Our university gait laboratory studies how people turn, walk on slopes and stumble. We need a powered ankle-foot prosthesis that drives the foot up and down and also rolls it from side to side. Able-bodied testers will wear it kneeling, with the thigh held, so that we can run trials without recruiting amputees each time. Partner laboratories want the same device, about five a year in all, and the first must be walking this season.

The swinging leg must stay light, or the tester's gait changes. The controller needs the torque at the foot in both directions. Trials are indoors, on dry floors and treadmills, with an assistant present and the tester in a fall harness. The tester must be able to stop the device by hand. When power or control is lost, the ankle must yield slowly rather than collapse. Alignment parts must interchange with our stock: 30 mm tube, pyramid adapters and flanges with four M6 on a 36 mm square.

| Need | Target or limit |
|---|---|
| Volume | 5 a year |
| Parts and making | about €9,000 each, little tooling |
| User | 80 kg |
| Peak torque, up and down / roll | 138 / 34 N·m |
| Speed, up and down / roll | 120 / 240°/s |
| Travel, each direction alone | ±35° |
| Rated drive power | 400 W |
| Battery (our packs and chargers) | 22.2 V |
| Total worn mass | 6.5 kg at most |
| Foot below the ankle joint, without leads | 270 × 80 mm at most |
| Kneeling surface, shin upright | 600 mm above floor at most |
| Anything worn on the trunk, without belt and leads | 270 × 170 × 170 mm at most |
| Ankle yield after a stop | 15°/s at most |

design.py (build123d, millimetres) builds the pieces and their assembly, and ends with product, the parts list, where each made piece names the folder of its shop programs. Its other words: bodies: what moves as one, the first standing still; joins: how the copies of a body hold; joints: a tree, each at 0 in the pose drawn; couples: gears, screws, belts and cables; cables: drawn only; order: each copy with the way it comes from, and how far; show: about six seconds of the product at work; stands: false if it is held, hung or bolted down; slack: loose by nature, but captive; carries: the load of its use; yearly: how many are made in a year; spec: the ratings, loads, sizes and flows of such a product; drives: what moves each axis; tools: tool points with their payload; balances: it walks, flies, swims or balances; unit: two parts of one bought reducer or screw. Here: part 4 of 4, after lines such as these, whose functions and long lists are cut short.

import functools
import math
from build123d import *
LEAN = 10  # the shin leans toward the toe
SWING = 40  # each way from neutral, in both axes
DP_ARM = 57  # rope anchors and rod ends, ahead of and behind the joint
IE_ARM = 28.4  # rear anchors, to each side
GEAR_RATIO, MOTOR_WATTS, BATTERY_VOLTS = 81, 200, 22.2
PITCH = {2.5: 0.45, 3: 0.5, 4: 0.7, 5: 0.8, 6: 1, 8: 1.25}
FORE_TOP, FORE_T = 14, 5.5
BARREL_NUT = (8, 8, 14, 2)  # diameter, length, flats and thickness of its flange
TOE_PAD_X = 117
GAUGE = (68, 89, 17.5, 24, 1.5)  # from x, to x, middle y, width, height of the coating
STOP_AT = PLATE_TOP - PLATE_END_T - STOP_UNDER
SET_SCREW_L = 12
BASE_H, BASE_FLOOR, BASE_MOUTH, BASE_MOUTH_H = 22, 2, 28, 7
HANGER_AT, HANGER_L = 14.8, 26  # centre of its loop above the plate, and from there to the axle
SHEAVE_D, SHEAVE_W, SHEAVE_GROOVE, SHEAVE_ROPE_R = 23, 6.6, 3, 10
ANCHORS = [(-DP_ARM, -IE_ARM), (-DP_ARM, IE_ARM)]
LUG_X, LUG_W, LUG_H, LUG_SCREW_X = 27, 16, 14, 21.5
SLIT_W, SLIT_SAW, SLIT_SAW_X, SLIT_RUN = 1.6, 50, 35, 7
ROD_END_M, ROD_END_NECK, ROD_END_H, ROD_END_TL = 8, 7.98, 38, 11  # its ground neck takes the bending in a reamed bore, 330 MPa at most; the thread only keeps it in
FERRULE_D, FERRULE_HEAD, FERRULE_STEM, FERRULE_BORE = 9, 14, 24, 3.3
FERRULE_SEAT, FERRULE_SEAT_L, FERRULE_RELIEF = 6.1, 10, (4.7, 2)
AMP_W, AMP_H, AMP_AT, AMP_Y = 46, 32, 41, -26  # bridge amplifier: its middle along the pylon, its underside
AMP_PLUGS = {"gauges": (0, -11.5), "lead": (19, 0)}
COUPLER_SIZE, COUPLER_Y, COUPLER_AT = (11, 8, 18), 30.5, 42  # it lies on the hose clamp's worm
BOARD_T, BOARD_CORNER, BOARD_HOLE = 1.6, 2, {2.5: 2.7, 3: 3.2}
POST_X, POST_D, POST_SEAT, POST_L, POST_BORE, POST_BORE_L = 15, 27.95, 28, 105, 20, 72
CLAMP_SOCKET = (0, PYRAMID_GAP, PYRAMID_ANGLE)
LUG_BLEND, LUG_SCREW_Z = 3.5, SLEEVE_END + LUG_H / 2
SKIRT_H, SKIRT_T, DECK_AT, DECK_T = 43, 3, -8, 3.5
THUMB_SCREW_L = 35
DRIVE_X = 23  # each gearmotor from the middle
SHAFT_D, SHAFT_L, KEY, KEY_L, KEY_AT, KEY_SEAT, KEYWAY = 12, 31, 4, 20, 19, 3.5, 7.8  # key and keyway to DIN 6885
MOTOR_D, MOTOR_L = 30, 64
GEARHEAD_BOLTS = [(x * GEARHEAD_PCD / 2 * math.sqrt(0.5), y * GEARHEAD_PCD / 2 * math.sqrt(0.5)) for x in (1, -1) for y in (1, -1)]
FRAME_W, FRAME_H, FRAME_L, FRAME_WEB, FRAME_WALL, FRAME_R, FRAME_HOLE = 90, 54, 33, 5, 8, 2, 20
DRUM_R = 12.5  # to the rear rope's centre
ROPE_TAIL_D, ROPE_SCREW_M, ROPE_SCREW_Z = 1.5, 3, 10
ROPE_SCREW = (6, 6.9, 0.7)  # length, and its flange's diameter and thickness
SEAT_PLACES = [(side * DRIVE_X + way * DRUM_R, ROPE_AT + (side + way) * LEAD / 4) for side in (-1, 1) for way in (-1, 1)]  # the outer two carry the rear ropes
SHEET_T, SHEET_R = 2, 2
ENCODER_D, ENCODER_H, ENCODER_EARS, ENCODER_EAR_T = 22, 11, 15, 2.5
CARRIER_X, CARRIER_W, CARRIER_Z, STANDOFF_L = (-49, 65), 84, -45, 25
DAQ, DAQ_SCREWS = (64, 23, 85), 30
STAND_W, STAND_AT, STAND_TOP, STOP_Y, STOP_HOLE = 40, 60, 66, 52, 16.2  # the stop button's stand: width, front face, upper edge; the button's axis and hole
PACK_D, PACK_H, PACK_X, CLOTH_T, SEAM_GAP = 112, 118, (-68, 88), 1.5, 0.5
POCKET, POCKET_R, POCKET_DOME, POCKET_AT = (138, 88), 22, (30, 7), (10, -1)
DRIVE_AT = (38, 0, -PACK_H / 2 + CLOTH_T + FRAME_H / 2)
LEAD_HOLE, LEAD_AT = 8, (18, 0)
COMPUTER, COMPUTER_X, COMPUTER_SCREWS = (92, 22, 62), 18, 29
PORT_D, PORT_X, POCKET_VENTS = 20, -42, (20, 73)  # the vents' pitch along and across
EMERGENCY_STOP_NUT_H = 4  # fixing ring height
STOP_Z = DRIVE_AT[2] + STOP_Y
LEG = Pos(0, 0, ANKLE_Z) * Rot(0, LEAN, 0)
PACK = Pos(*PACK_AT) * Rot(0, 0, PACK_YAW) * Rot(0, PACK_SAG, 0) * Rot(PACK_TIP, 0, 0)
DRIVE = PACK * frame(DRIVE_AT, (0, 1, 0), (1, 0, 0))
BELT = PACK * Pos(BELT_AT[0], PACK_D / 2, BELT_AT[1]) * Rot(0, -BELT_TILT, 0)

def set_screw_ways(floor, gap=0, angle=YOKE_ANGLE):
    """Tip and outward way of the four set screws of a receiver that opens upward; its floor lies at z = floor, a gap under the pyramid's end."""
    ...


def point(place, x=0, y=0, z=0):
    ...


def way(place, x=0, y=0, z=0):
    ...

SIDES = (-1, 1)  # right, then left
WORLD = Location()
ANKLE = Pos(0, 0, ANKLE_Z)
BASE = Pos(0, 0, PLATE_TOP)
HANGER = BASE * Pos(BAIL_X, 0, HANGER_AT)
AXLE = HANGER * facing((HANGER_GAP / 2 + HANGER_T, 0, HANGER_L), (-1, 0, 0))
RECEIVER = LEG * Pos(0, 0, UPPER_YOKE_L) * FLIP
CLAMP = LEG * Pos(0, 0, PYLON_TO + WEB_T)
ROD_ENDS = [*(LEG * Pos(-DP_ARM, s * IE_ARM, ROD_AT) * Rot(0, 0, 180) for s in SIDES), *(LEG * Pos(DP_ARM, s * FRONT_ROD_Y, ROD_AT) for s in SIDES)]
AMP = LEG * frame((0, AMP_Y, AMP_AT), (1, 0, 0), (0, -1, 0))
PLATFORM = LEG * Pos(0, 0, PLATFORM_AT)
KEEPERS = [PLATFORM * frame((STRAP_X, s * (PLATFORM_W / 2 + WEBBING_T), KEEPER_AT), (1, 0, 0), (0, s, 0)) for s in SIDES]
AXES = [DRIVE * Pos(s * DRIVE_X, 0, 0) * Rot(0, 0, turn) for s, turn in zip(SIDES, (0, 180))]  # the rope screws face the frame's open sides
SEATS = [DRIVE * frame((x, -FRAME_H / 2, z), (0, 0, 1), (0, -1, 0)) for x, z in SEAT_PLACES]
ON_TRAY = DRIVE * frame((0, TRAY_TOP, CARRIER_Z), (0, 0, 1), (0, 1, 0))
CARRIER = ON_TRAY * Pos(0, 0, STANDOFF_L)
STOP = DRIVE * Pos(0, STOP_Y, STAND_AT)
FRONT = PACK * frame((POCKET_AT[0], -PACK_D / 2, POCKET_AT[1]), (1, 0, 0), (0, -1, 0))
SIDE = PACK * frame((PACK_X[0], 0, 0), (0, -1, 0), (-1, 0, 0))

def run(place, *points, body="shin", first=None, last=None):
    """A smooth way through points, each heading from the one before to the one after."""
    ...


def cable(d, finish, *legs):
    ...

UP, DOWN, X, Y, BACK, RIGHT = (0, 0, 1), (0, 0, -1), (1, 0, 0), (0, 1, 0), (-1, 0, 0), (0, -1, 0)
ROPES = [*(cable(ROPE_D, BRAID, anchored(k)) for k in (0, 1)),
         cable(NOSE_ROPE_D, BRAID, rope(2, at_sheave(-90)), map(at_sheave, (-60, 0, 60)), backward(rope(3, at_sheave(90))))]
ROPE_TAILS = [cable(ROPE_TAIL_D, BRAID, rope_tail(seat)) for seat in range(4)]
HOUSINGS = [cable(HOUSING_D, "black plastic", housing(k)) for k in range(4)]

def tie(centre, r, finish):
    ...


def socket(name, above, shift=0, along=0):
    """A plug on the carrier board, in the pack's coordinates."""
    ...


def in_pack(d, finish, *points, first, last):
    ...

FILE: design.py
def drive_leads(k, s):
    """Phases, Hall sensors, encoder and set-point of one drive."""
    out, into = (0, s, 0), (0, -s, 0)
    motor_y, z, unit_y = s * (DRIVE_X + MOTOR_D / 2), DRIVE_AT[2], s * DAQ[0] / 2
    return [in_pack(4, "red plastic", (-84, motor_y, z), (-74, s * 48, -18), (-52, s * 48, 16), (-36, s * 44, 44), (-22, s * 38, 50), socket(f"phases {k}", 10), first=(0.3, s, 0.5), last=DOWN),
            in_pack(2.5, "grey plastic", (-78, motor_y, z), (-64, s * 49, -20), (-30, s * 49, 14), (-6, s * 47, 36), (11, s * 42, 42), socket(f"hall {k}", 6), first=(0.3, s, 0.3), last=DOWN),
            in_pack(2.5, "grey plastic", (90, s * (DRIVE_X + ENCODER_D / 2), z), (90, s * 45, -18), (84, s * 43, 0), (66, s * 41, 5), (32, s * 42, 5), (18, unit_y, 5), first=out, last=into),
            in_pack(2.5, "white plastic", socket(f"set {k}", 6), (40, s * 40, 42), (31, s * 47, 34), (25, s * 47, 19), (13, s * 44, 10), (8, unit_y, 5), first=UP, last=into)]


COMPUTER_END = (COMPUTER_X - COMPUTER[0] / 2, -PACK_D / 2 - 12)
GAUGE_PLUG, LEAD_PLUG = ((x, AMP_Y - BOARD_T - 6, AMP_AT + y) for x, y in AMP_PLUGS.values())
SPLICES = [(75, s * GAUGE[2], 29) for s in SIDES]
COUPLER_TOP = (0, COUPLER_Y, COUPLER_AT + COUPLER_SIZE[2])

LEADS = [
    *(cable(1.2, "blue plastic", run(WORLD, (GAUGE[0] + 12, y, 17), (78, y, 24), (x, y, z), body="foot", first=UP, last=UP)) for x, y, z in SPLICES),
    cable(3, "white plastic", run(WORLD, SPLICES[0], (70, -20, 48), (66, -24, 69), body="foot", first=UP)[:2],
          run(LEG, (68, -20, 0), (57, -30, 18), (54, -43, 10), (40, -48, 2), (23, -48, 9), (12, -45, 25), GAUGE_PLUG, last=Y)[1:]),
    cable(3.5, "black plastic", run(WORLD, SPLICES[1], (64, 22, 46), (40, 20, 54), body="foot", first=UP)[:2],
          run(LEG, (66, 22, -2), (38, 14, 1), (29, -1, 3), (44, -12, 3), (53, -14, 17), (42, -18, 28), (29, -28, 19), (14, -42, 24), GAUGE_PLUG, last=Y)[1:]),
    cable(4, "white plastic", run(LEG, LEAD_PLUG, (26, -43, 52), (32, -20, 66), (27, 12, 75), (4, 22, 79), (-20, 27, 79), (-15, 35, 73), COUPLER_TOP, first=RIGHT, last=DOWN)),
    cable(4, "black plastic", run(LEG, COUPLER_TOP, (12, 31, 77), (23, 30, 100), (35, 12, 124), (85, -30, 181), (79, -50, 262), (40, -62, 366), (21, -74, 440), (21, -74, 485), (48, -71, 609),
                                  (46, -58, 700), (36, -52, 745), first=UP)[:-1],
          run(PACK, (*LEAD_AT, -PACK_H / 2 - 8), (*LEAD_AT, -PACK_H / 2 + 3), (2, 0, -46), (-30, 2, -48), (-48, 23, -51), (-44, 46, -34), (-31, 47, -6), (-25, DAQ[0] / 2, 5), first=UP, last=RIGHT)),
    *(lead for k, s in enumerate(SIDES, 1) for lead in drive_leads(k, s)),
    *(in_pack(3.5, finish, (-67, 5 + s * 2.5, 42.5), (-58, 5 + s * 2.5, 50), socket("battery", 11, s * 2.5), first=UP, last=DOWN) for s, finish in zip(SIDES, ("red plastic", "black plastic"))),
    *(in_pack(1.5, "yellow plastic", (DRIVE_AT[0] + STAND_AT - 34, s * 4.4, STOP_Z + t * 6.6), (60, 5 + s * 4.4, STOP_Z + 4 + t * 6.6), (60, 13 + s * 3, 35 + t * 4), (50, 20 + s * 2, 44 + t), (10, 25 + s * 2, 49 + t),
              (-24, 33 + s * 2, 48 + t), socket("stop", 7, along=2.5 * s + 1.25 * t), first=BACK, last=DOWN) for s in SIDES for t in SIDES),
    in_pack(2.5, "red plastic", socket("5 V", 6), (-40, -44, 39), (-42, -47, 16), (PORT_X, -PACK_D / 2, POCKET_AT[1] + 3), (*COMPUTER_END, 4), first=UP, last=X),
    in_pack(3.5, "black plastic", (-43, -DAQ[0] / 2, 8), (PORT_X, -PACK_D / 2, POCKET_AT[1] - 1.5), (*COMPUTER_END, -6), first=RIGHT, last=X),
]
TIES = [tie((43.5, -76.5, 609), 11, "#d8603c plastic"), tie((15, -77.5, 486), 11, "grey plastic")]

GEARMOTOR = "planetary gear motor: gearbox 42 mm, 81:1, 15 N m, on a four-pole brushless motor 30 mm, 200 W, 20.5 mN m/A, with Hall sensors"
ROD_END = "heavy-duty spherical rod end, heat-treated chromoly, 6 mm bore, ground 8 mm shank with an M8 end, yellow plated"
ENCODER = "miniature optical encoder 22 mm, 5 V, 500 lines, for a 6 mm shaft"
STOP_BUTTON = "emergency stop button 16 mm, 30 mm head, twist release, 2 NC"
BELT_BUCKLE = "side-release buckle 38 mm, acetal, black"
TITANIUM = "titanium grade 2"
ALUMINIUM, HARD_ALUMINIUM, STEEL, STAINLESS = "aluminium 6061-T6", "aluminium 7075-T6", "alloy steel 42CrMo4", "stainless steel 303"
CLOTH, NYLON, BLACK = "#2b2b2e fabric", "#2e2e30 plastic", "#1b1b1d anodised aluminium"


def made(name, material, finish, *threads):
    return {name: {"folder": name.lower().replace(" ", "_").replace("-", "_"), "material": material, "finish": finish, **({"threads": list(threads)} if threads else {})}}


def bought(name, what, material, finish, grams, *threads):
    return {name: {"bought": what, "material": material, "finish": finish, "grams": grams, **({"threads": list(threads)} if threads else {})}}


def thread(m, start, end, male=False, pitch=None):
    return {"male": male, "d": m, "pitch": pitch or PITCH[m], "from": list(start), "to": list(end)}


def copies(name, *numbers):
    """One number: that many copies; two: from the first to the last."""
    first, last = (1, *numbers)[-2:]
    return [f"{name}-{k}" for k in range(first, last + 1)]


def put(names, place=None, heading=UP, travel=30):
    step = {"put": [names] if isinstance(names, str) else names}
    return {**step, "from": way(place, *heading), "travel": travel} if place is not None else step


def threaded(name):
    return {"put": [name], "in_place": "threaded"}


def group(name, *steps):
    return {"group": name, "steps": list(steps)}


def set_screw_steps(first, place, *socket):
    return [put(f"Set screw-{first + k}", place, tuple(out), 16) for k, (_, out) in enumerate(set_screw_ways(*socket))]


def cross_bolt_steps(name, first_nut, first_washer=None):
    steps = []
    for k, s in enumerate(SIDES):
        if first_washer:
            steps += [put(f"Bolt washer-{first_washer + k}", LEG, (0, s, 0), 5), put(f"Bolt washer-{first_washer + k + 2}", LEG, (0, -s, 0), 5)]
        steps += [put(f"{name}-{k + 1}", LEG, (0, s, 0), 50), put(f"Lock nut-{first_nut + k}", LEG, (0, -s, 0), 12)]
    return steps


ORDER = [
    put("Foot keel-1"),
    put(copies("Strain bridge", 2), WORLD),
    put(copies("Toe pad", 2), WORLD, DOWN),
    group("pulley", put("Hanger-1"), put("Bail-1", WORLD, UP, 60), put("Sheave-1", WORLD), put("Sheave axle-1", WORLD, X), put("Axle clip-1", AXLE, BACK, 12)),
    group("plate", put("Spring plate-1"), put("@pulley", WORLD), put(copies("Bail screw", 2), WORLD, DOWN, 15), put(copies("Rope seat", 2), WORLD, DOWN, 8)),
    put("@plate", WORLD),
    put("Joint base-1", WORLD),
    put(copies("Base bolt", 4), WORLD, DOWN),
    put(copies("Base nut", 4), WORLD),
    put("Heel spring-1", WORLD, DOWN),
    put(copies("Foot nut", 2), WORLD, DOWN),
    put(copies("Foot washer", 2), WORLD),
    put(copies("Foot bolt", 2), WORLD),
    group("joint", put("Upper yoke-1"), put("Centre block-1", WORLD, DOWN), put("Main pin-1", WORLD, Y), put("Lower yoke-1", WORLD, DOWN), put("Cross pin-1", WORLD, X)),
    put("@joint", WORLD),
    *set_screw_steps(1, BASE, BASE_FLOOR),
    group("pylon", put("Pylon receiver-1"), put("Pylon-1", LEG, UP, 40)),
    put("@pylon", LEG),
    *set_screw_steps(5, RECEIVER, 0),
    group("amplifier", put("Board saddle-1"), put(copies("Board insert", 4), AMP), put("Bridge board-1", AMP), put(copies("Board screw", 4), AMP), put("Hose clamp-1", LEG)),
    put("@amplifier", LEG, UP, 310),
    put("Lead coupler-1", LEG, Y),
    group("rear bracket", put("Rear bracket-1"), put("Dowel-1", LEG, X, 12)),
    put("@rear bracket", LEG, BACK),
    put("Front bracket-1", LEG, X),
    put(copies("Bracket screw", 2), LEG, BACK, 35),
    *[put([f"Rod end-{k + 1}", f"Rod end ball-{k + 1}"], place, X) for k, place in enumerate(ROD_ENDS)],
    *[step for k in range(1, 5) for step in (group(f"ferrule {k}", put(f"Ferrule-{k}"), put(f"Ferrule nut-{k}", LEG, DOWN)), put(f"@ferrule {k}", LEG), put(f"Ferrule nut-{k + 4}", LEG, DOWN, 12))],
    put("Tube clamp-1", LEG, UP, 40),
    put("Clamp screw-1", LEG, Y),
    group("coupling", put("Coupling plate-1"), put("Pyramid-1", LEG, DOWN), put(copies("Pyramid bolt", 4), LEG, DOWN), put("Post-1", LEG), put(copies("Post screw", 4), LEG)),
    put("@coupling", LEG),
    *set_screw_steps(9, CLAMP, *CLAMP_SOCKET),
    group("thigh", put("Thigh saddle-1"), put(copies("Inner tube", 2), LEG, DOWN, 40), *cross_bolt_steps("Saddle bolt", 5, 5),
          *[step for k, name in enumerate(("Right wing", "Left wing"), 1) for step in (
              group(name, put(f"{name}-1"), put(f"Pivot nut-{k}", LEG, DOWN, 12), put(f"Thigh pad-{k}", LEG, (0, -SIDES[k - 1], 0))), put(f"@{name}", LEG, DOWN, 50))],
          put(copies("Thumb screw", 2), LEG, UP, 40)),
    group("knee adapter", put("Knee platform-1"), put("Knee pad-1", LEG),
          group("strap", put("Buckle-1"), threaded("Calf strap-1")), put("@strap", LEG, BACK, 100),
          *[step for k, place in enumerate(KEEPERS) for step in (put(f"Strap keeper-{k + 1}", place), put(copies("Keeper screw", 2 * k + 1, 2 * k + 2), place))],
          put(copies("Upright", 2), LEG, UP, 80), *cross_bolt_steps("Footing bolt", 1, 1), put(copies("Tube collar", 2), LEG),
          put("@thigh", LEG, UP, 200), *cross_bolt_steps("Height bolt", 3)),
    put("@knee adapter", LEG, UP, 60),
    put("Post washer-1", LEG, RIGHT, 5),
    put("Post washer-2", LEG, Y, 5),
    put("Post bolt-1", LEG, RIGHT, 60),
    put("Post nut-1", LEG, Y, 15),
    # the rear ropes are potted in their stops and threaded up through seats, ferrules and housings, and the nose rope round its sheave
    put(copies("Rope stop", 2), WORLD, DOWN, 8),
    group("drive", put("Drive frame-1"), put(copies("Dowel", 2, 3), DRIVE),
          *[step for k in (1, 2) for step in (
              group(f"gearmotor {k}", put([f"{name}-{k}" for name in ("Gearhead", "Gearhead shaft", "Motor", "Motor rotor")]), put(f"Key-{k}", AXES[k - 1], X, 10)),
              put(f"@gearmotor {k}", DRIVE, DOWN, 40), put(copies("Gearhead screw", 4 * k - 3, 4 * k), DRIVE, UP, 50))],
          # the ropes pass through the ferrules into the frame, and each upper end is potted in its stop at a set length. Each drum is wound in the hand with slack ropes, and slid on its shaft
          *[step for k, place in enumerate(SEATS, 5) for step in (group(f"ferrule {k}", put(f"Ferrule-{k}"), put(f"Ferrule nut-{k + 4}", place, DOWN)), put(f"@ferrule {k}", place, UP, 15))],
          *[step for k in (1, 2) for step in (
              group(f"drum {k}", put(f"Drum-{k}"), put([f"Bearing inner ring-{k}", f"Bearing outer ring-{k}"], DRIVE, UP, 12),
                    *[step for n, side in enumerate(SIDES, 2 * k - 1) for step in (put(f"Drum stop-{n}", AXES[k - 1], (0, side, 0), 8), put(f"Rope screw-{n}", AXES[k - 1], BACK, 12))]),
              put(f"@drum {k}", DRIVE, UP, 40))],
          # with the drums closed in and the shin upright, the upper ferrules are screwed out until the plate's tail has risen 0.33 mm, and locked
          put("Bearing plate-1", DRIVE), put(copies("Plate screw", 4), DRIVE), put(copies("Encoder stub", 2), DRIVE),
          group("bracket", put("Encoder bracket-1"), put(copies("Clinch nut", 4), DRIVE, DOWN, 5)), put("@bracket", DRIVE, UP, 45),
          group("stop", put("Stop stand-1"), put(["Stop button-1", "Stop head-1"], STOP), put("Stop nut-1", STOP, DOWN, 15)),
          put("@stop", DRIVE, Y), put(copies("Stand screw", 2), DRIVE, Y),
          *[put([f"Encoder-{k}", f"Encoder disc-{k}"], DRIVE) for k in (1, 2)], put(copies("Encoder screw", 4), DRIVE),
          group("electronics", put("Tray-1"), put("Acquisition unit-1", ON_TRAY), put(copies("Standoff", 4), ON_TRAY), put(copies("Tray screw", 6), ON_TRAY, DOWN),
                put("Battery pad-1", ON_TRAY, UP, 50), put("Battery-1", ON_TRAY, UP, 50), threaded("Battery strap-1")),
          put("@electronics", DRIVE, Y), put(copies("Sheet screw", 2), DRIVE, Y),
          group("carrier", put("Carrier board-1"), put(copies("Servo amplifier", 2), CARRIER)), put("@carrier", CARRIER), put(copies("Carrier screw", 4), CARRIER),
          {"put": ["Stop contacts-1"], "path": [[4 * v for v in way(STOP, *DOWN)], [30 * v for v in way(STOP, *Y)]]}),
    put("@drive", WORLD, UP, 60),
    group("back", put("Back plate-1"), put(copies("Belt nut", 4), PACK, RIGHT, 5)),
    put("@back", DRIVE, X),
    put(copies("Back screw", 3), DRIVE, X, 12),
    # the far lid is sewn on while the pack is empty, and zipped shut where it is put here
    group("pack", put("Pack body-1"), put("Main zip-1", PACK, BACK, 12), put("End zip-1", PACK, X, 12), put(copies("Hip flap", 2), PACK, Y), put("Grommet-1", PACK, DOWN, 10),
          group("belt", put(["Clasp socket-1", "Clasp plug-1"]), threaded("Belt-1"), threaded("Long belt-1")), put("@belt", BELT, UP, 120),
          put("Computer-1", FRONT), put(copies("Computer washer", 2), FRONT, DOWN, 10), put(copies("Computer screw", 2), FRONT, DOWN, 10),
          group("front pocket", put("Front pocket-1"), put("Pocket face-1", FRONT), put("Pocket panel-1", FRONT), put("Pocket zip-1", FRONT)), put("@front pocket", FRONT, UP, 40),
          group("side pocket", put("Side gusset-1"), put("Side pocket-1", SIDE), put("Side zip-1", PACK, (-1, -1, 1))), put("@side pocket", PACK, BACK, 50)),
    put("@pack", PACK, BACK, 200),
    put(copies("Belt washer", 4), PACK, Y, 5),
    put(copies("Belt screw", 4), PACK, Y, 15),
    put("End panel-1", PACK, X, 40),
]

FOOT = ["Foot keel-1", "Heel spring-1", "Spring plate-1", "Joint base-1", "Bail-1", "Lower yoke-1", *copies("Set screw", 4),
        *(c for name in ("Toe pad", "Foot washer", "Foot bolt", "Foot nut", "Strain bridge", "Bail screw", "Rope seat") for c in copies(name, 2)),
        *(c for name in ("Base bolt", "Base nut") for c in copies(name, 4))]
FLANGED_NUT = ("flanged barrel nut M6 x 8, 14 across flats, stainless", "stainless steel 304", "stainless steel", 3.6, thread(6, (0, 0, -BARREL_NUT[3]), (0, 0, BARREL_NUT[1])))
DP_RATIO, IE_RATIO = DP_ARM / DRUM_R, IE_ARM / DRUM_R


def hinge(name, parent, child, place, axis, **more):
    return {"name": name, "type": "hinge", "on": parent, "moves": child, "at": point(place), "axis": way(place, *axis), **more}


product = {
    "name": "Two-axis cable-driven ankle-foot prosthesis",
    "yearly": 5,
    "pieces": {
        **bought("Foot keel", "carbon keel of a split-toe prosthetic foot, 228 mm, for 80 kg", "carbon fibre", "#26262a plastic", 112),
        **bought("Heel spring", "carbon heel spring of a split-toe prosthetic foot, 228 mm, for 80 kg", "carbon fibre", "#1e1e20 plastic", 81),
        **bought("Toe pad", "rubber toe pad of a split-toe prosthetic foot, 228 mm", "rubber", "#5a463c rubber", 11),
        **bought("Foot washer", "large or penny washer ISO7093 M6, 18 x 1.6, zinc steel", "mild steel", "zinc steel", 2.79),
        **bought("Foot nut", *FLANGED_NUT),
        **bought("Strain bridge", "foil strain gauge, full bridge, 350 ohm, 5 V, coated", "epoxy", "#6d7888 plastic", 1),
        **made("Rope seat", "phosphor bronze", "bronze"),
        **made("Spring plate", HARD_ALUMINIUM, "#26262a paint"),
        **made("Joint base", STEEL, "nickel"),
        **made("Bail", STEEL, "steel"),
        **bought("Bail screw", "button head screw ISO 7380-1 M5 x 10, 10.9", "steel", "blackened steel", 2.45, thread(5, (0, 0, 0), (0, 0, -10), male=True)),
        **made("Hanger", "stainless steel 304", "stainless steel"),
        **made("Sheave", "phosphor bronze", "bronze"),
        **made("Sheave axle", STEEL, "steel"),
        **made("Lower yoke", STEEL, "steel"),
        **made("Upper yoke", STEEL, "steel"),
        **made("Centre block", STEEL, "steel"),
        **made("Main pin", "case-hardening steel 16MnCr5", "steel"),
        **bought("Cross pin", "hardened dowel pin 5 m6 x 22, steel, ISO 8734", "hardened steel, 60 HRC", "ground steel", 3.4),
        **made("Pylon receiver", TITANIUM, "titanium"),
        **made("Pylon", HARD_ALUMINIUM, "#1e8fd8 anodised aluminium"),
        **made("Front bracket", ALUMINIUM, "aluminium"),
        **made("Rear bracket", ALUMINIUM, "aluminium"),
        **bought("Rod end", ROD_END, "alloy steel 42CrMo4", "brass", 24, thread(ROD_END_M, (-ROD_END_H, 0, 0), (ROD_END_TL - ROD_END_H, 0, 0), male=True)),
        **bought("Rod end ball", ROD_END, "bearing steel", "chrome", 5.4),
        **made("Ferrule", STAINLESS, "stainless steel", thread(6, (0, 0, -FERRULE_STEM), (0, 0, -FERRULE_RELIEF[1]), male=True)),
        **made("Board saddle", "PA12", "light grey plastic"),
        **bought("Hose clamp", "worm-drive hose clamp 25 to 40 mm, 12 mm band, stainless", "stainless steel 304", "stainless steel", 17),
        **bought("Lead coupler", "pluggable coupler, 4 poles, keyed", "pa66", "#5fcf8e plastic", 3),
        **made("Bridge board", "FR4", "green plastic"),
        **bought("Tube clamp", "prosthetic tube clamp adapter 30 mm with pyramid receiver, Ti-6Al-4V, tested to ISO 10328 for 125 kg", "titanium grade 5", "titanium", 75,
                 thread(5, (LUG_SCREW_X, -SLIT_W / 2, LUG_SCREW_Z), (LUG_SCREW_X, -LUG_W / 2, LUG_SCREW_Z)),
                 *(thread(8, tip + out * 4, tip + out * SET_SCREW_L) for tip, out in set_screw_ways(*CLAMP_SOCKET))),
        **bought("Pyramid", "prosthetic four-hole pyramid adapter, Ti-6Al-4V, tested to ISO 10328 for 125 kg", "titanium grade 5", "titanium", 86),
        **made("Coupling plate", ALUMINIUM, "aluminium"),
        **made("Post", ALUMINIUM, BLACK),
        **made("Knee platform", "PA12", NYLON),
        **made("Knee pad", "foam", "#55565a foam"),
        **made("Calf strap", "fabric", CLOTH),
        **made("Strap keeper", "PA12", NYLON),
        **bought("Buckle", "ladder-lock buckle 38 mm, acetal, black", "pom", "black plastic", 8),
        **made("Upright", ALUMINIUM, BLACK),
        **made("Inner tube", ALUMINIUM, BLACK),
        **made("Tube collar", "PA12", "light grey plastic"),
        **made("Thigh saddle", "PA12", NYLON),
        **made("Right wing", "PA12", NYLON),
        **made("Left wing", "PA12", NYLON),
        **bought("Thumb screw", "knurled thumb screw M6 x 35 with a grey plastic head 20 x 16", "steel", "light grey plastic", 12, thread(6, (0, 0, 0), (0, 0, -THUMB_SCREW_L), male=True)),
        **bought("Pivot nut", *FLANGED_NUT),
        **made("Thigh pad", "foam", "#3a3a3e foam"),
        **made("Drive frame", ALUMINIUM, "aluminium", *(thread(6, (x, -FRAME_H / 2, z), (x, FRAME_WALL - FRAME_H / 2, z)) for x, z in SEAT_PLACES)),
        **bought("Gearhead", GEARMOTOR, "steel", "blackened steel", 300, *(thread(4, (*at, 0), (*at, -10)) for at in GEARHEAD_BOLTS)),
        **bought("Gearhead shaft", GEARMOTOR, "steel", "steel", 110, thread(4, (0, 0, SHAFT_L), (0, 0, SHAFT_L - 10.5))),
        **bought("Motor", GEARMOTOR, "stainless steel", "stainless steel", 230),
        **bought("Motor rotor", GEARMOTOR, "steel", "steel", 120),
        **bought("Key", "parallel key DIN6885 A 4 x 4 x 20, steel C45", "steel C45", "bright steel", 2.4),
        **made("Drum", HARD_ALUMINIUM, "aluminium"),
        **bought("Rope screw", "flanged button head screw ISO 7380-2 M3 x 6, 10.9", "steel", "blackened steel", 0.6, thread(ROPE_SCREW_M, (0, 0, 0), (0, 0, -ROPE_SCREW[0]), male=True)),
        **made("Bearing plate", ALUMINIUM, "aluminium"),
        **made("Encoder stub", STAINLESS, "stainless steel"),
        **made("Encoder bracket", "aluminium 5052-H32", "aluminium"),
        **bought("Encoder", ENCODER, "PC", "grey plastic", 4),
        **bought("Encoder disc", ENCODER, "pom", "black plastic", 1),
        **made("Stop stand", "aluminium 5052-H32", "aluminium"),
        **made("Tray", "aluminium 5052-H32", "aluminium"),
        **made("Back plate", "aluminium 5052-H32", "aluminium"),
        **bought("Belt washer", "large or penny washer M4, 16 x 1.2, zinc steel", "mild steel", "zinc steel", 1.76),
        **bought("Acquisition unit", "USB data acquisition unit, 5 V 0.5 W, 8 analogue inputs, 2 outputs, 2 counters, 4 digital lines", "ABS", "white plastic", 84,
                 *(thread(3, (s * DAQ_SCREWS, 0, 0), (s * DAQ_SCREWS, 0, 6)) for s in SIDES)),
        **bought("Standoff", "brass spacer 25 mm, hexagonal, tapped M3 at both ends", "brass", "brass", 4.82,
                 thread(3, (0, 0, 0), (0, 0, 8)), thread(3, (0, 0, STANDOFF_L), (0, 0, STANDOFF_L - 8))),
        **made("Carrier board", "FR4", "green plastic"),
        **bought("Servo amplifier", "brushless servo amplifier module 43 x 32 mm, 10 to 50 V, 5 A, 15 A peak", "FR4", "green plastic", 12),
        **bought("Battery", "lithium polymer battery pack 6S, 22.2 V, 1.3 Ah, 60 A, with protection board and thermistor", "lithium polymer", "dark blue plastic", 215),
        **made("Battery pad", "foam", "#3a3a3e foam"),
        **bought("Battery strap", "hook-and-loop strap 12 mm", "fabric", "black fabric", 3),
        **bought("Grommet", "cable grommet, bore 5, groove 8 x 1.5, rubber", "rubber", "black rubber", 0.4),
        **bought("Stop button", STOP_BUTTON, "pa6", "yellow plastic", 5, thread(16, (0, 0, -9.5), (0, 0, -0.5), male=True, pitch=1)),
        **bought("Stop head", STOP_BUTTON, "pa6", "red plastic", 6),
        **bought("Stop nut", STOP_BUTTON, "pa6", "grey plastic", 1.5, thread(16, (0, 0, -SHEET_T), (0, 0, -SHEET_T - EMERGENCY_STOP_NUT_H), pitch=1)),
        **bought("Stop contacts", STOP_BUTTON, "pa6", "grey plastic", 5),
        **bought("Computer", "single-board computer in its case, 5 V 4 W", "aluminium", "dark grey paint", 110,
                 *(thread(3, (s * COMPUTER_SCREWS, 0, 0), (s * COMPUTER_SCREWS, 0, 6)) for s in SIDES)),
        **bought("Computer washer", "large or penny washer ISO7093 M3, 9 x 0.8, zinc steel", "mild steel", "zinc steel", 0.35),
        **made("Pack body", "fabric", CLOTH),
        **made("Side gusset", "fabric", "#414146 fabric"),
        **made("Side pocket", "fabric", "#414146 fabric"),
        **made("End panel", "fabric", CLOTH),
        **made("Front pocket", "fabric", CLOTH),
        **made("Pocket face", "fabric", CLOTH),
        **made("Pocket panel", "fabric", "#c9c7c2 fabric"),
        **made("Hip flap", "fabric", "#38383c fabric"),
        **made("Belt", "fabric", CLOTH),
        **made("Long belt", "fabric", CLOTH),
        **made("Rope stop", STAINLESS, "stainless steel"),
        **made("Drum stop", STAINLESS, "stainless steel"),
        **bought("Clasp socket", BELT_BUCKLE, "pom", "black plastic", 6.4),
        **bought("Clasp plug", BELT_BUCKLE, "pom", "black plastic", 5.6),
        **bought("Pocket zip", "coil zip No. 5, 140 mm, with two sliders", "nylon", "#b9c4c8 plastic", 7),
        **bought("Main zip", "coil zip No. 5, 340 mm, grey, with slider", "nylon", "#b9c4c8 plastic", 9),
        **bought("End zip", "coil zip No. 5, 230 mm, black, with slider", "nylon", "#2b2b2e plastic", 7),
        **bought("Side zip", "coil zip No. 5, 100 mm, with slider", "nylon", "#b9c4c8 plastic", 4),
        "Board insert": {"bought": "INSERT M2.5x4"},
        **{name: {"bought": size, "finish": "stainless steel"} for name, size in {
            "Foot bolt": "ISO7380 M6x12", "Base bolt": "ISO10642 M6x30", "Base nut": "ISO7040 M6", "Axle clip": "DIN6799 3.2",
            "Set screw": "ISO4026 M8x12", "Bracket screw": "ISO4762 M6x30", "Ferrule nut": "ISO4035 M6", "Board screw": "ISO7380 M2.5x6",
            "Clamp screw": "ISO4762 M5x16", "Pyramid bolt": "ISO7380 M6x14", "Post screw": "ISO7380 M6x16", "Dowel": "ISO2338 4x10", "Post bolt": "ISO7380 M6x55", "Post washer": "ISO7089 M6",
            "Post nut": "ISO7040 M6", "Keeper screw": "TAPPING 2.9x13", "Footing bolt": "ISO7380 M5x45", "Height bolt": "ISO7380 M5x30", "Saddle bolt": "ISO7380 M5x40",
            "Lock nut": "ISO7040 M5", "Bolt washer": "ISO7089 M5", "Gearhead screw": "ISO10642 M4x12", "Bearing inner ring": "BEARING 6804",
            "Bearing outer ring": "BEARING 6804", "Plate screw": "ISO7380 M4x16", "Encoder screw": "ISO7380 M3x6", "Clinch nut": "CLINCH M3", "Stand screw": "ISO7380 M4x10",
            "Sheet screw": "ISO7380 M4x8", "Tray screw": "ISO7380 M3x6", "Carrier screw": "ISO7380 M3x6", "Computer screw": "ISO7380 M3x6",
            "Back screw": "ISO7380 M4x8", "Belt nut": "CLINCH M4", "Belt screw": "ISO7380 M4x10"}.items()},
    },
    "bodies": {
        "shin": ["Pylon-1"],  # with the pack, which hangs on the wearer's belt and is tied to the leg only by the cables
        "cross": ["Centre block-1", "Main pin-1", "Cross pin-1"],
        "foot": FOOT,
        "hanger": ["Hanger-1", "Sheave axle-1", "Axle clip-1"],
        "sheave": ["Sheave-1"],
        **{f"rope end {k}": [f"Rope stop-{k}"] for k in (1, 2)},
        **{f"ball {k}": [f"Rod end ball-{k}", f"Ferrule-{k}", f"Ferrule nut-{k}", f"Ferrule nut-{k + 4}"] for k in range(1, 5)},
        **{f"drum {k}": [*(f"{name}-{k}" for name in ("Drum", "Gearhead shaft", "Key", "Bearing inner ring", "Encoder stub", "Encoder disc")),
                         *copies("Drum stop", 2 * k - 1, 2 * k), *copies("Rope screw", 2 * k - 1, 2 * k)] for k in (1, 2)},
        **{f"rotor {k}": [f"Motor rotor-{k}"] for k in (1, 2)},
    },
    "joins": [
        *([c, "Foot keel-1", "glue"] for c in (*copies("Toe pad", 2), *copies("Strain bridge", 2))),
        *([c, "Spring plate-1", "glue"] for c in copies("Rope seat", 2)),
        ["Cross pin-1", "Centre block-1", "press"],
        ["Pylon-1", "Pylon receiver-1", "glue"],
        ["Tube clamp-1", "Pylon-1", "clamp"], ["Front bracket-1", "Pylon-1", "clamp"], ["Rear bracket-1", "Pylon-1", "clamp"],
        ["Hose clamp-1", "Pylon receiver-1", "clamp"], ["Hose clamp-1", "Board saddle-1", "clamp"], ["Lead coupler-1", "Hose clamp-1", "glue"],
        *([c, "Board saddle-1", "press"] for c in copies("Board insert", 4)),
        ["Dowel-1", "Rear bracket-1", "press"], ["Dowel-2", "Drive frame-1", "press"], ["Dowel-3", "Drive frame-1", "press"],
        *([c, "Encoder bracket-1", "press"] for c in copies("Clinch nut", 4)), *([c, "Back plate-1", "press"] for c in copies("Belt nut", 4)),
        ["Knee pad-1", "Knee platform-1", "glue"], ["Tube collar-1", "Upright-1", "glue"], ["Tube collar-2", "Upright-2", "glue"],
        # each buckle is sewn into a loop at one end of its strap; the other end only runs round its bar
        ["Buckle-1", "Calf strap-1", "sew"], ["Clasp socket-1", "Belt-1", "sew"], ["Belt-1", "Hip flap-1", "sew"], ["Long belt-1", "Hip flap-2", "sew"],
        ["Thigh pad-1", "Right wing-1", "glue"], ["Thigh pad-2", "Left wing-1", "glue"],
        *(join for k in (1, 2) for join in ([f"Bearing inner ring-{k}", f"Drum-{k}", "press"], [f"Encoder disc-{k}", f"Encoder stub-{k}", "press"],
                                            [f"Servo amplifier-{k}", "Carrier board-1", "solder"], [f"Hip flap-{k}", "Pack body-1", "sew"])),
        ["Battery pad-1", "Tray-1", "glue"], ["Battery strap-1", "Battery-1", "tie"], ["Battery strap-1", "Tray-1", "tie"],
        *([c, "Pack body-1", "sew"] for c in ("Side gusset-1", "End panel-1", "Front pocket-1", "Main zip-1", "End zip-1")),
        ["Main zip-1", "Side gusset-1", "sew"], ["End zip-1", "End panel-1", "sew"],
        ["Side pocket-1", "Side gusset-1", "sew"], ["Side zip-1", "Side gusset-1", "sew"], ["Side zip-1", "Side pocket-1", "sew"],
        *([c, "Pocket face-1", "sew"] for c in ("Front pocket-1", "Pocket panel-1", "Pocket zip-1")),
    ],
    "joints": [
        # the controller keeps the foot within a cone of 40 degrees about neutral, both axes together; the yokes' ears would meet at 44
        hinge("dp", "shin", "cross", ANKLE, Y, range=[LEAN - SWING, LEAN + SWING]),  # positive: toe down
        hinge("ie", "cross", "foot", ANKLE, X, range=[-SWING, SWING]),
        hinge("hanger", "foot", "hanger", HANGER, Y, slack=True),  # it also slides round the bail's arch and stays upright as the foot rolls
        hinge("sheave", "hanger", "sheave", HANGER * Pos(0, 0, HANGER_L), X),
        *({"name": f"anchor {k}", "type": "ball", "on": "foot", "moves": f"rope end {k}", "at": point(WORLD, x, y, STOP_AT), "axis": list(UP), "slack": True} for k, (x, y) in enumerate(ANCHORS, 1)),
        *({"name": f"rod end {k}", "type": "ball", "on": "shin", "moves": f"ball {k}", "at": point(p), "axis": way(p, *UP), "range": [-11.5, 11.5], "slack": True} for k, p in enumerate(ROD_ENDS, 1)),
        *(hinge(f"{name} {k}", "shin", f"{name} {k}", p, UP) for k, p in enumerate(AXES, 1) for name in ("drum", "rotor")),
    ],
    "couples": [
        # a differential: the drums turn the same way to roll the foot, and against each other to lift or drop the toe
        # each turns by the sum of its two couples; the ratios are those with the shin upright, and the stretch of ropes and plate makes up the rest
        *({"follows": f"drum {k}", "drive": axis, "ratio": ratio, "cable": True} for k, s in enumerate(SIDES, 1) for axis, ratio in (("ie", IE_RATIO), ("dp", s * DP_RATIO))),
        *({"follows": f"rotor {k}", "drive": f"drum {k}", "ratio": GEAR_RATIO, "between": [f"Motor rotor-{k}", f"Gearhead shaft-{k}"], "unit": True} for k in (1, 2)),
    ],
    "drives": [
        # both motors drive both axes. 5 A x 20.5 mN m/A x 81 x 0.615 gives 408 N in each rear rope without end, and 15 A gives 1,210 N for the push-off of a stride.
        # While the wearer drives the foot back, friction adds to the motors: the controller then allows 6 A, so that the ankle gives way in a stumble at 1,300 N a rope
        {"joint": "dp", "by": ["Motor-1", "Motor rotor-1"], "rated": 46, "peak": 138, "speed": 120, "brake": False, "with": "ie"},
        {"joint": "ie", "by": ["Motor-2", "Motor rotor-2"], "rated": 23, "peak": 34, "speed": 240, "brake": False, "with": "dp"},
    ],
    "tools": [{"on": "Foot keel-1", "at": [TOE_PAD_X, 0, FORE_TOP - FORE_T], "payload_kg": 80}],
    "balances": True,
    # 22.2 V: 6S battery, 60 A, by two 2.5 mm2 leads and a keyed plug, which is the main switch, to the carrier board, through a 30 A fuse; both drives take 26 A at push-off
    # 22.2 V switched: a relay for 30 A DC feeds both servo amplifiers, once 22 ohms have charged their capacitors
    # stop button (four yellow leads): one contact opens the relay's coil and the charging path; the other clears a latch, which holds both enables and the relay off
    # watchdog: the control loop toggles the acquisition unit's fourth digital line, in the second white lead; 30 ms without an edge clear the latch, as the stop button does
    # short-circuit brake: whenever the relay's coil is dead (stop, watchdog, blown fuse, flat battery), two more relays drop and short each motor's phases, so that the ankle sinks at about 10 degrees a second under the wearer; the enables wait until they have opened
    # low battery: a comparator ahead of the relay sounds a buzzer below 21.7 V
    # restart: only by a new edge on the arming line; the acquisition unit reads the switched rail, and the controller does not arm if it stayed up after a stop
    # 5 V 2 A: converter on the carrier board, ahead of the relay; red lead to the computer, and by its USB lead to the acquisition unit
    # motors 1 and 2: servo amplifiers 1 and 2 (5 A, 15 A peak); red three-core lead and a 30 A plug for the phases, grey lead for the Hall sensors; no holding brakes
    # amplifiers' set-point, enable and current signal: acquisition unit, white leads; their plugs have six and seven poles and the Hall plugs five, so that none fits a socket with other signals
    # encoders 1 and 2: 5 V and counters of the acquisition unit, grey leads
    # strain bridges: a white and a black slack loop to the bridge board; its white lead, the coupler and the black lead to two analogue inputs
    "cables": [*ROPES, *HOUSINGS, *LEADS, *TIES, *ROPE_TAILS],
    "order": ORDER,
    "show": [{"move": {"dp": dp, "ie": ie, "hanger": -dp / 2, "sheave": round(-ie * IE_ARM / SHEAVE_ROPE_R)}, "seconds": seconds}
             for dp, ie, seconds in ((20, -3, 0.8), (-12, 3, 1), (32, -10, 0.8), (6, 0, 0.7), (6, 25, 0.8), (6, -25, 1.1), (0, 0, 0.8))],
    "stands": False,  # it is worn: the knee is strapped to the platform, and the pack hangs from the buckled belt
    "carries": [{"on": ["Knee pad-1"], "newtons": 800}],
    "spec": {
        "grams": 5900,
        "volts": BATTERY_VOLTS,
        "watts": 2 * MOTOR_WATTS,
        "loads": [{"on": "Knee platform-1", "newtons": 800, "way": list(DOWN), "at": point(PLATFORM, POST_X, 0, DECK_AT)}, {"joint": "dp", "newton_metres": 138}, {"joint": "ie", "newton_metres": 34}],
    },
}
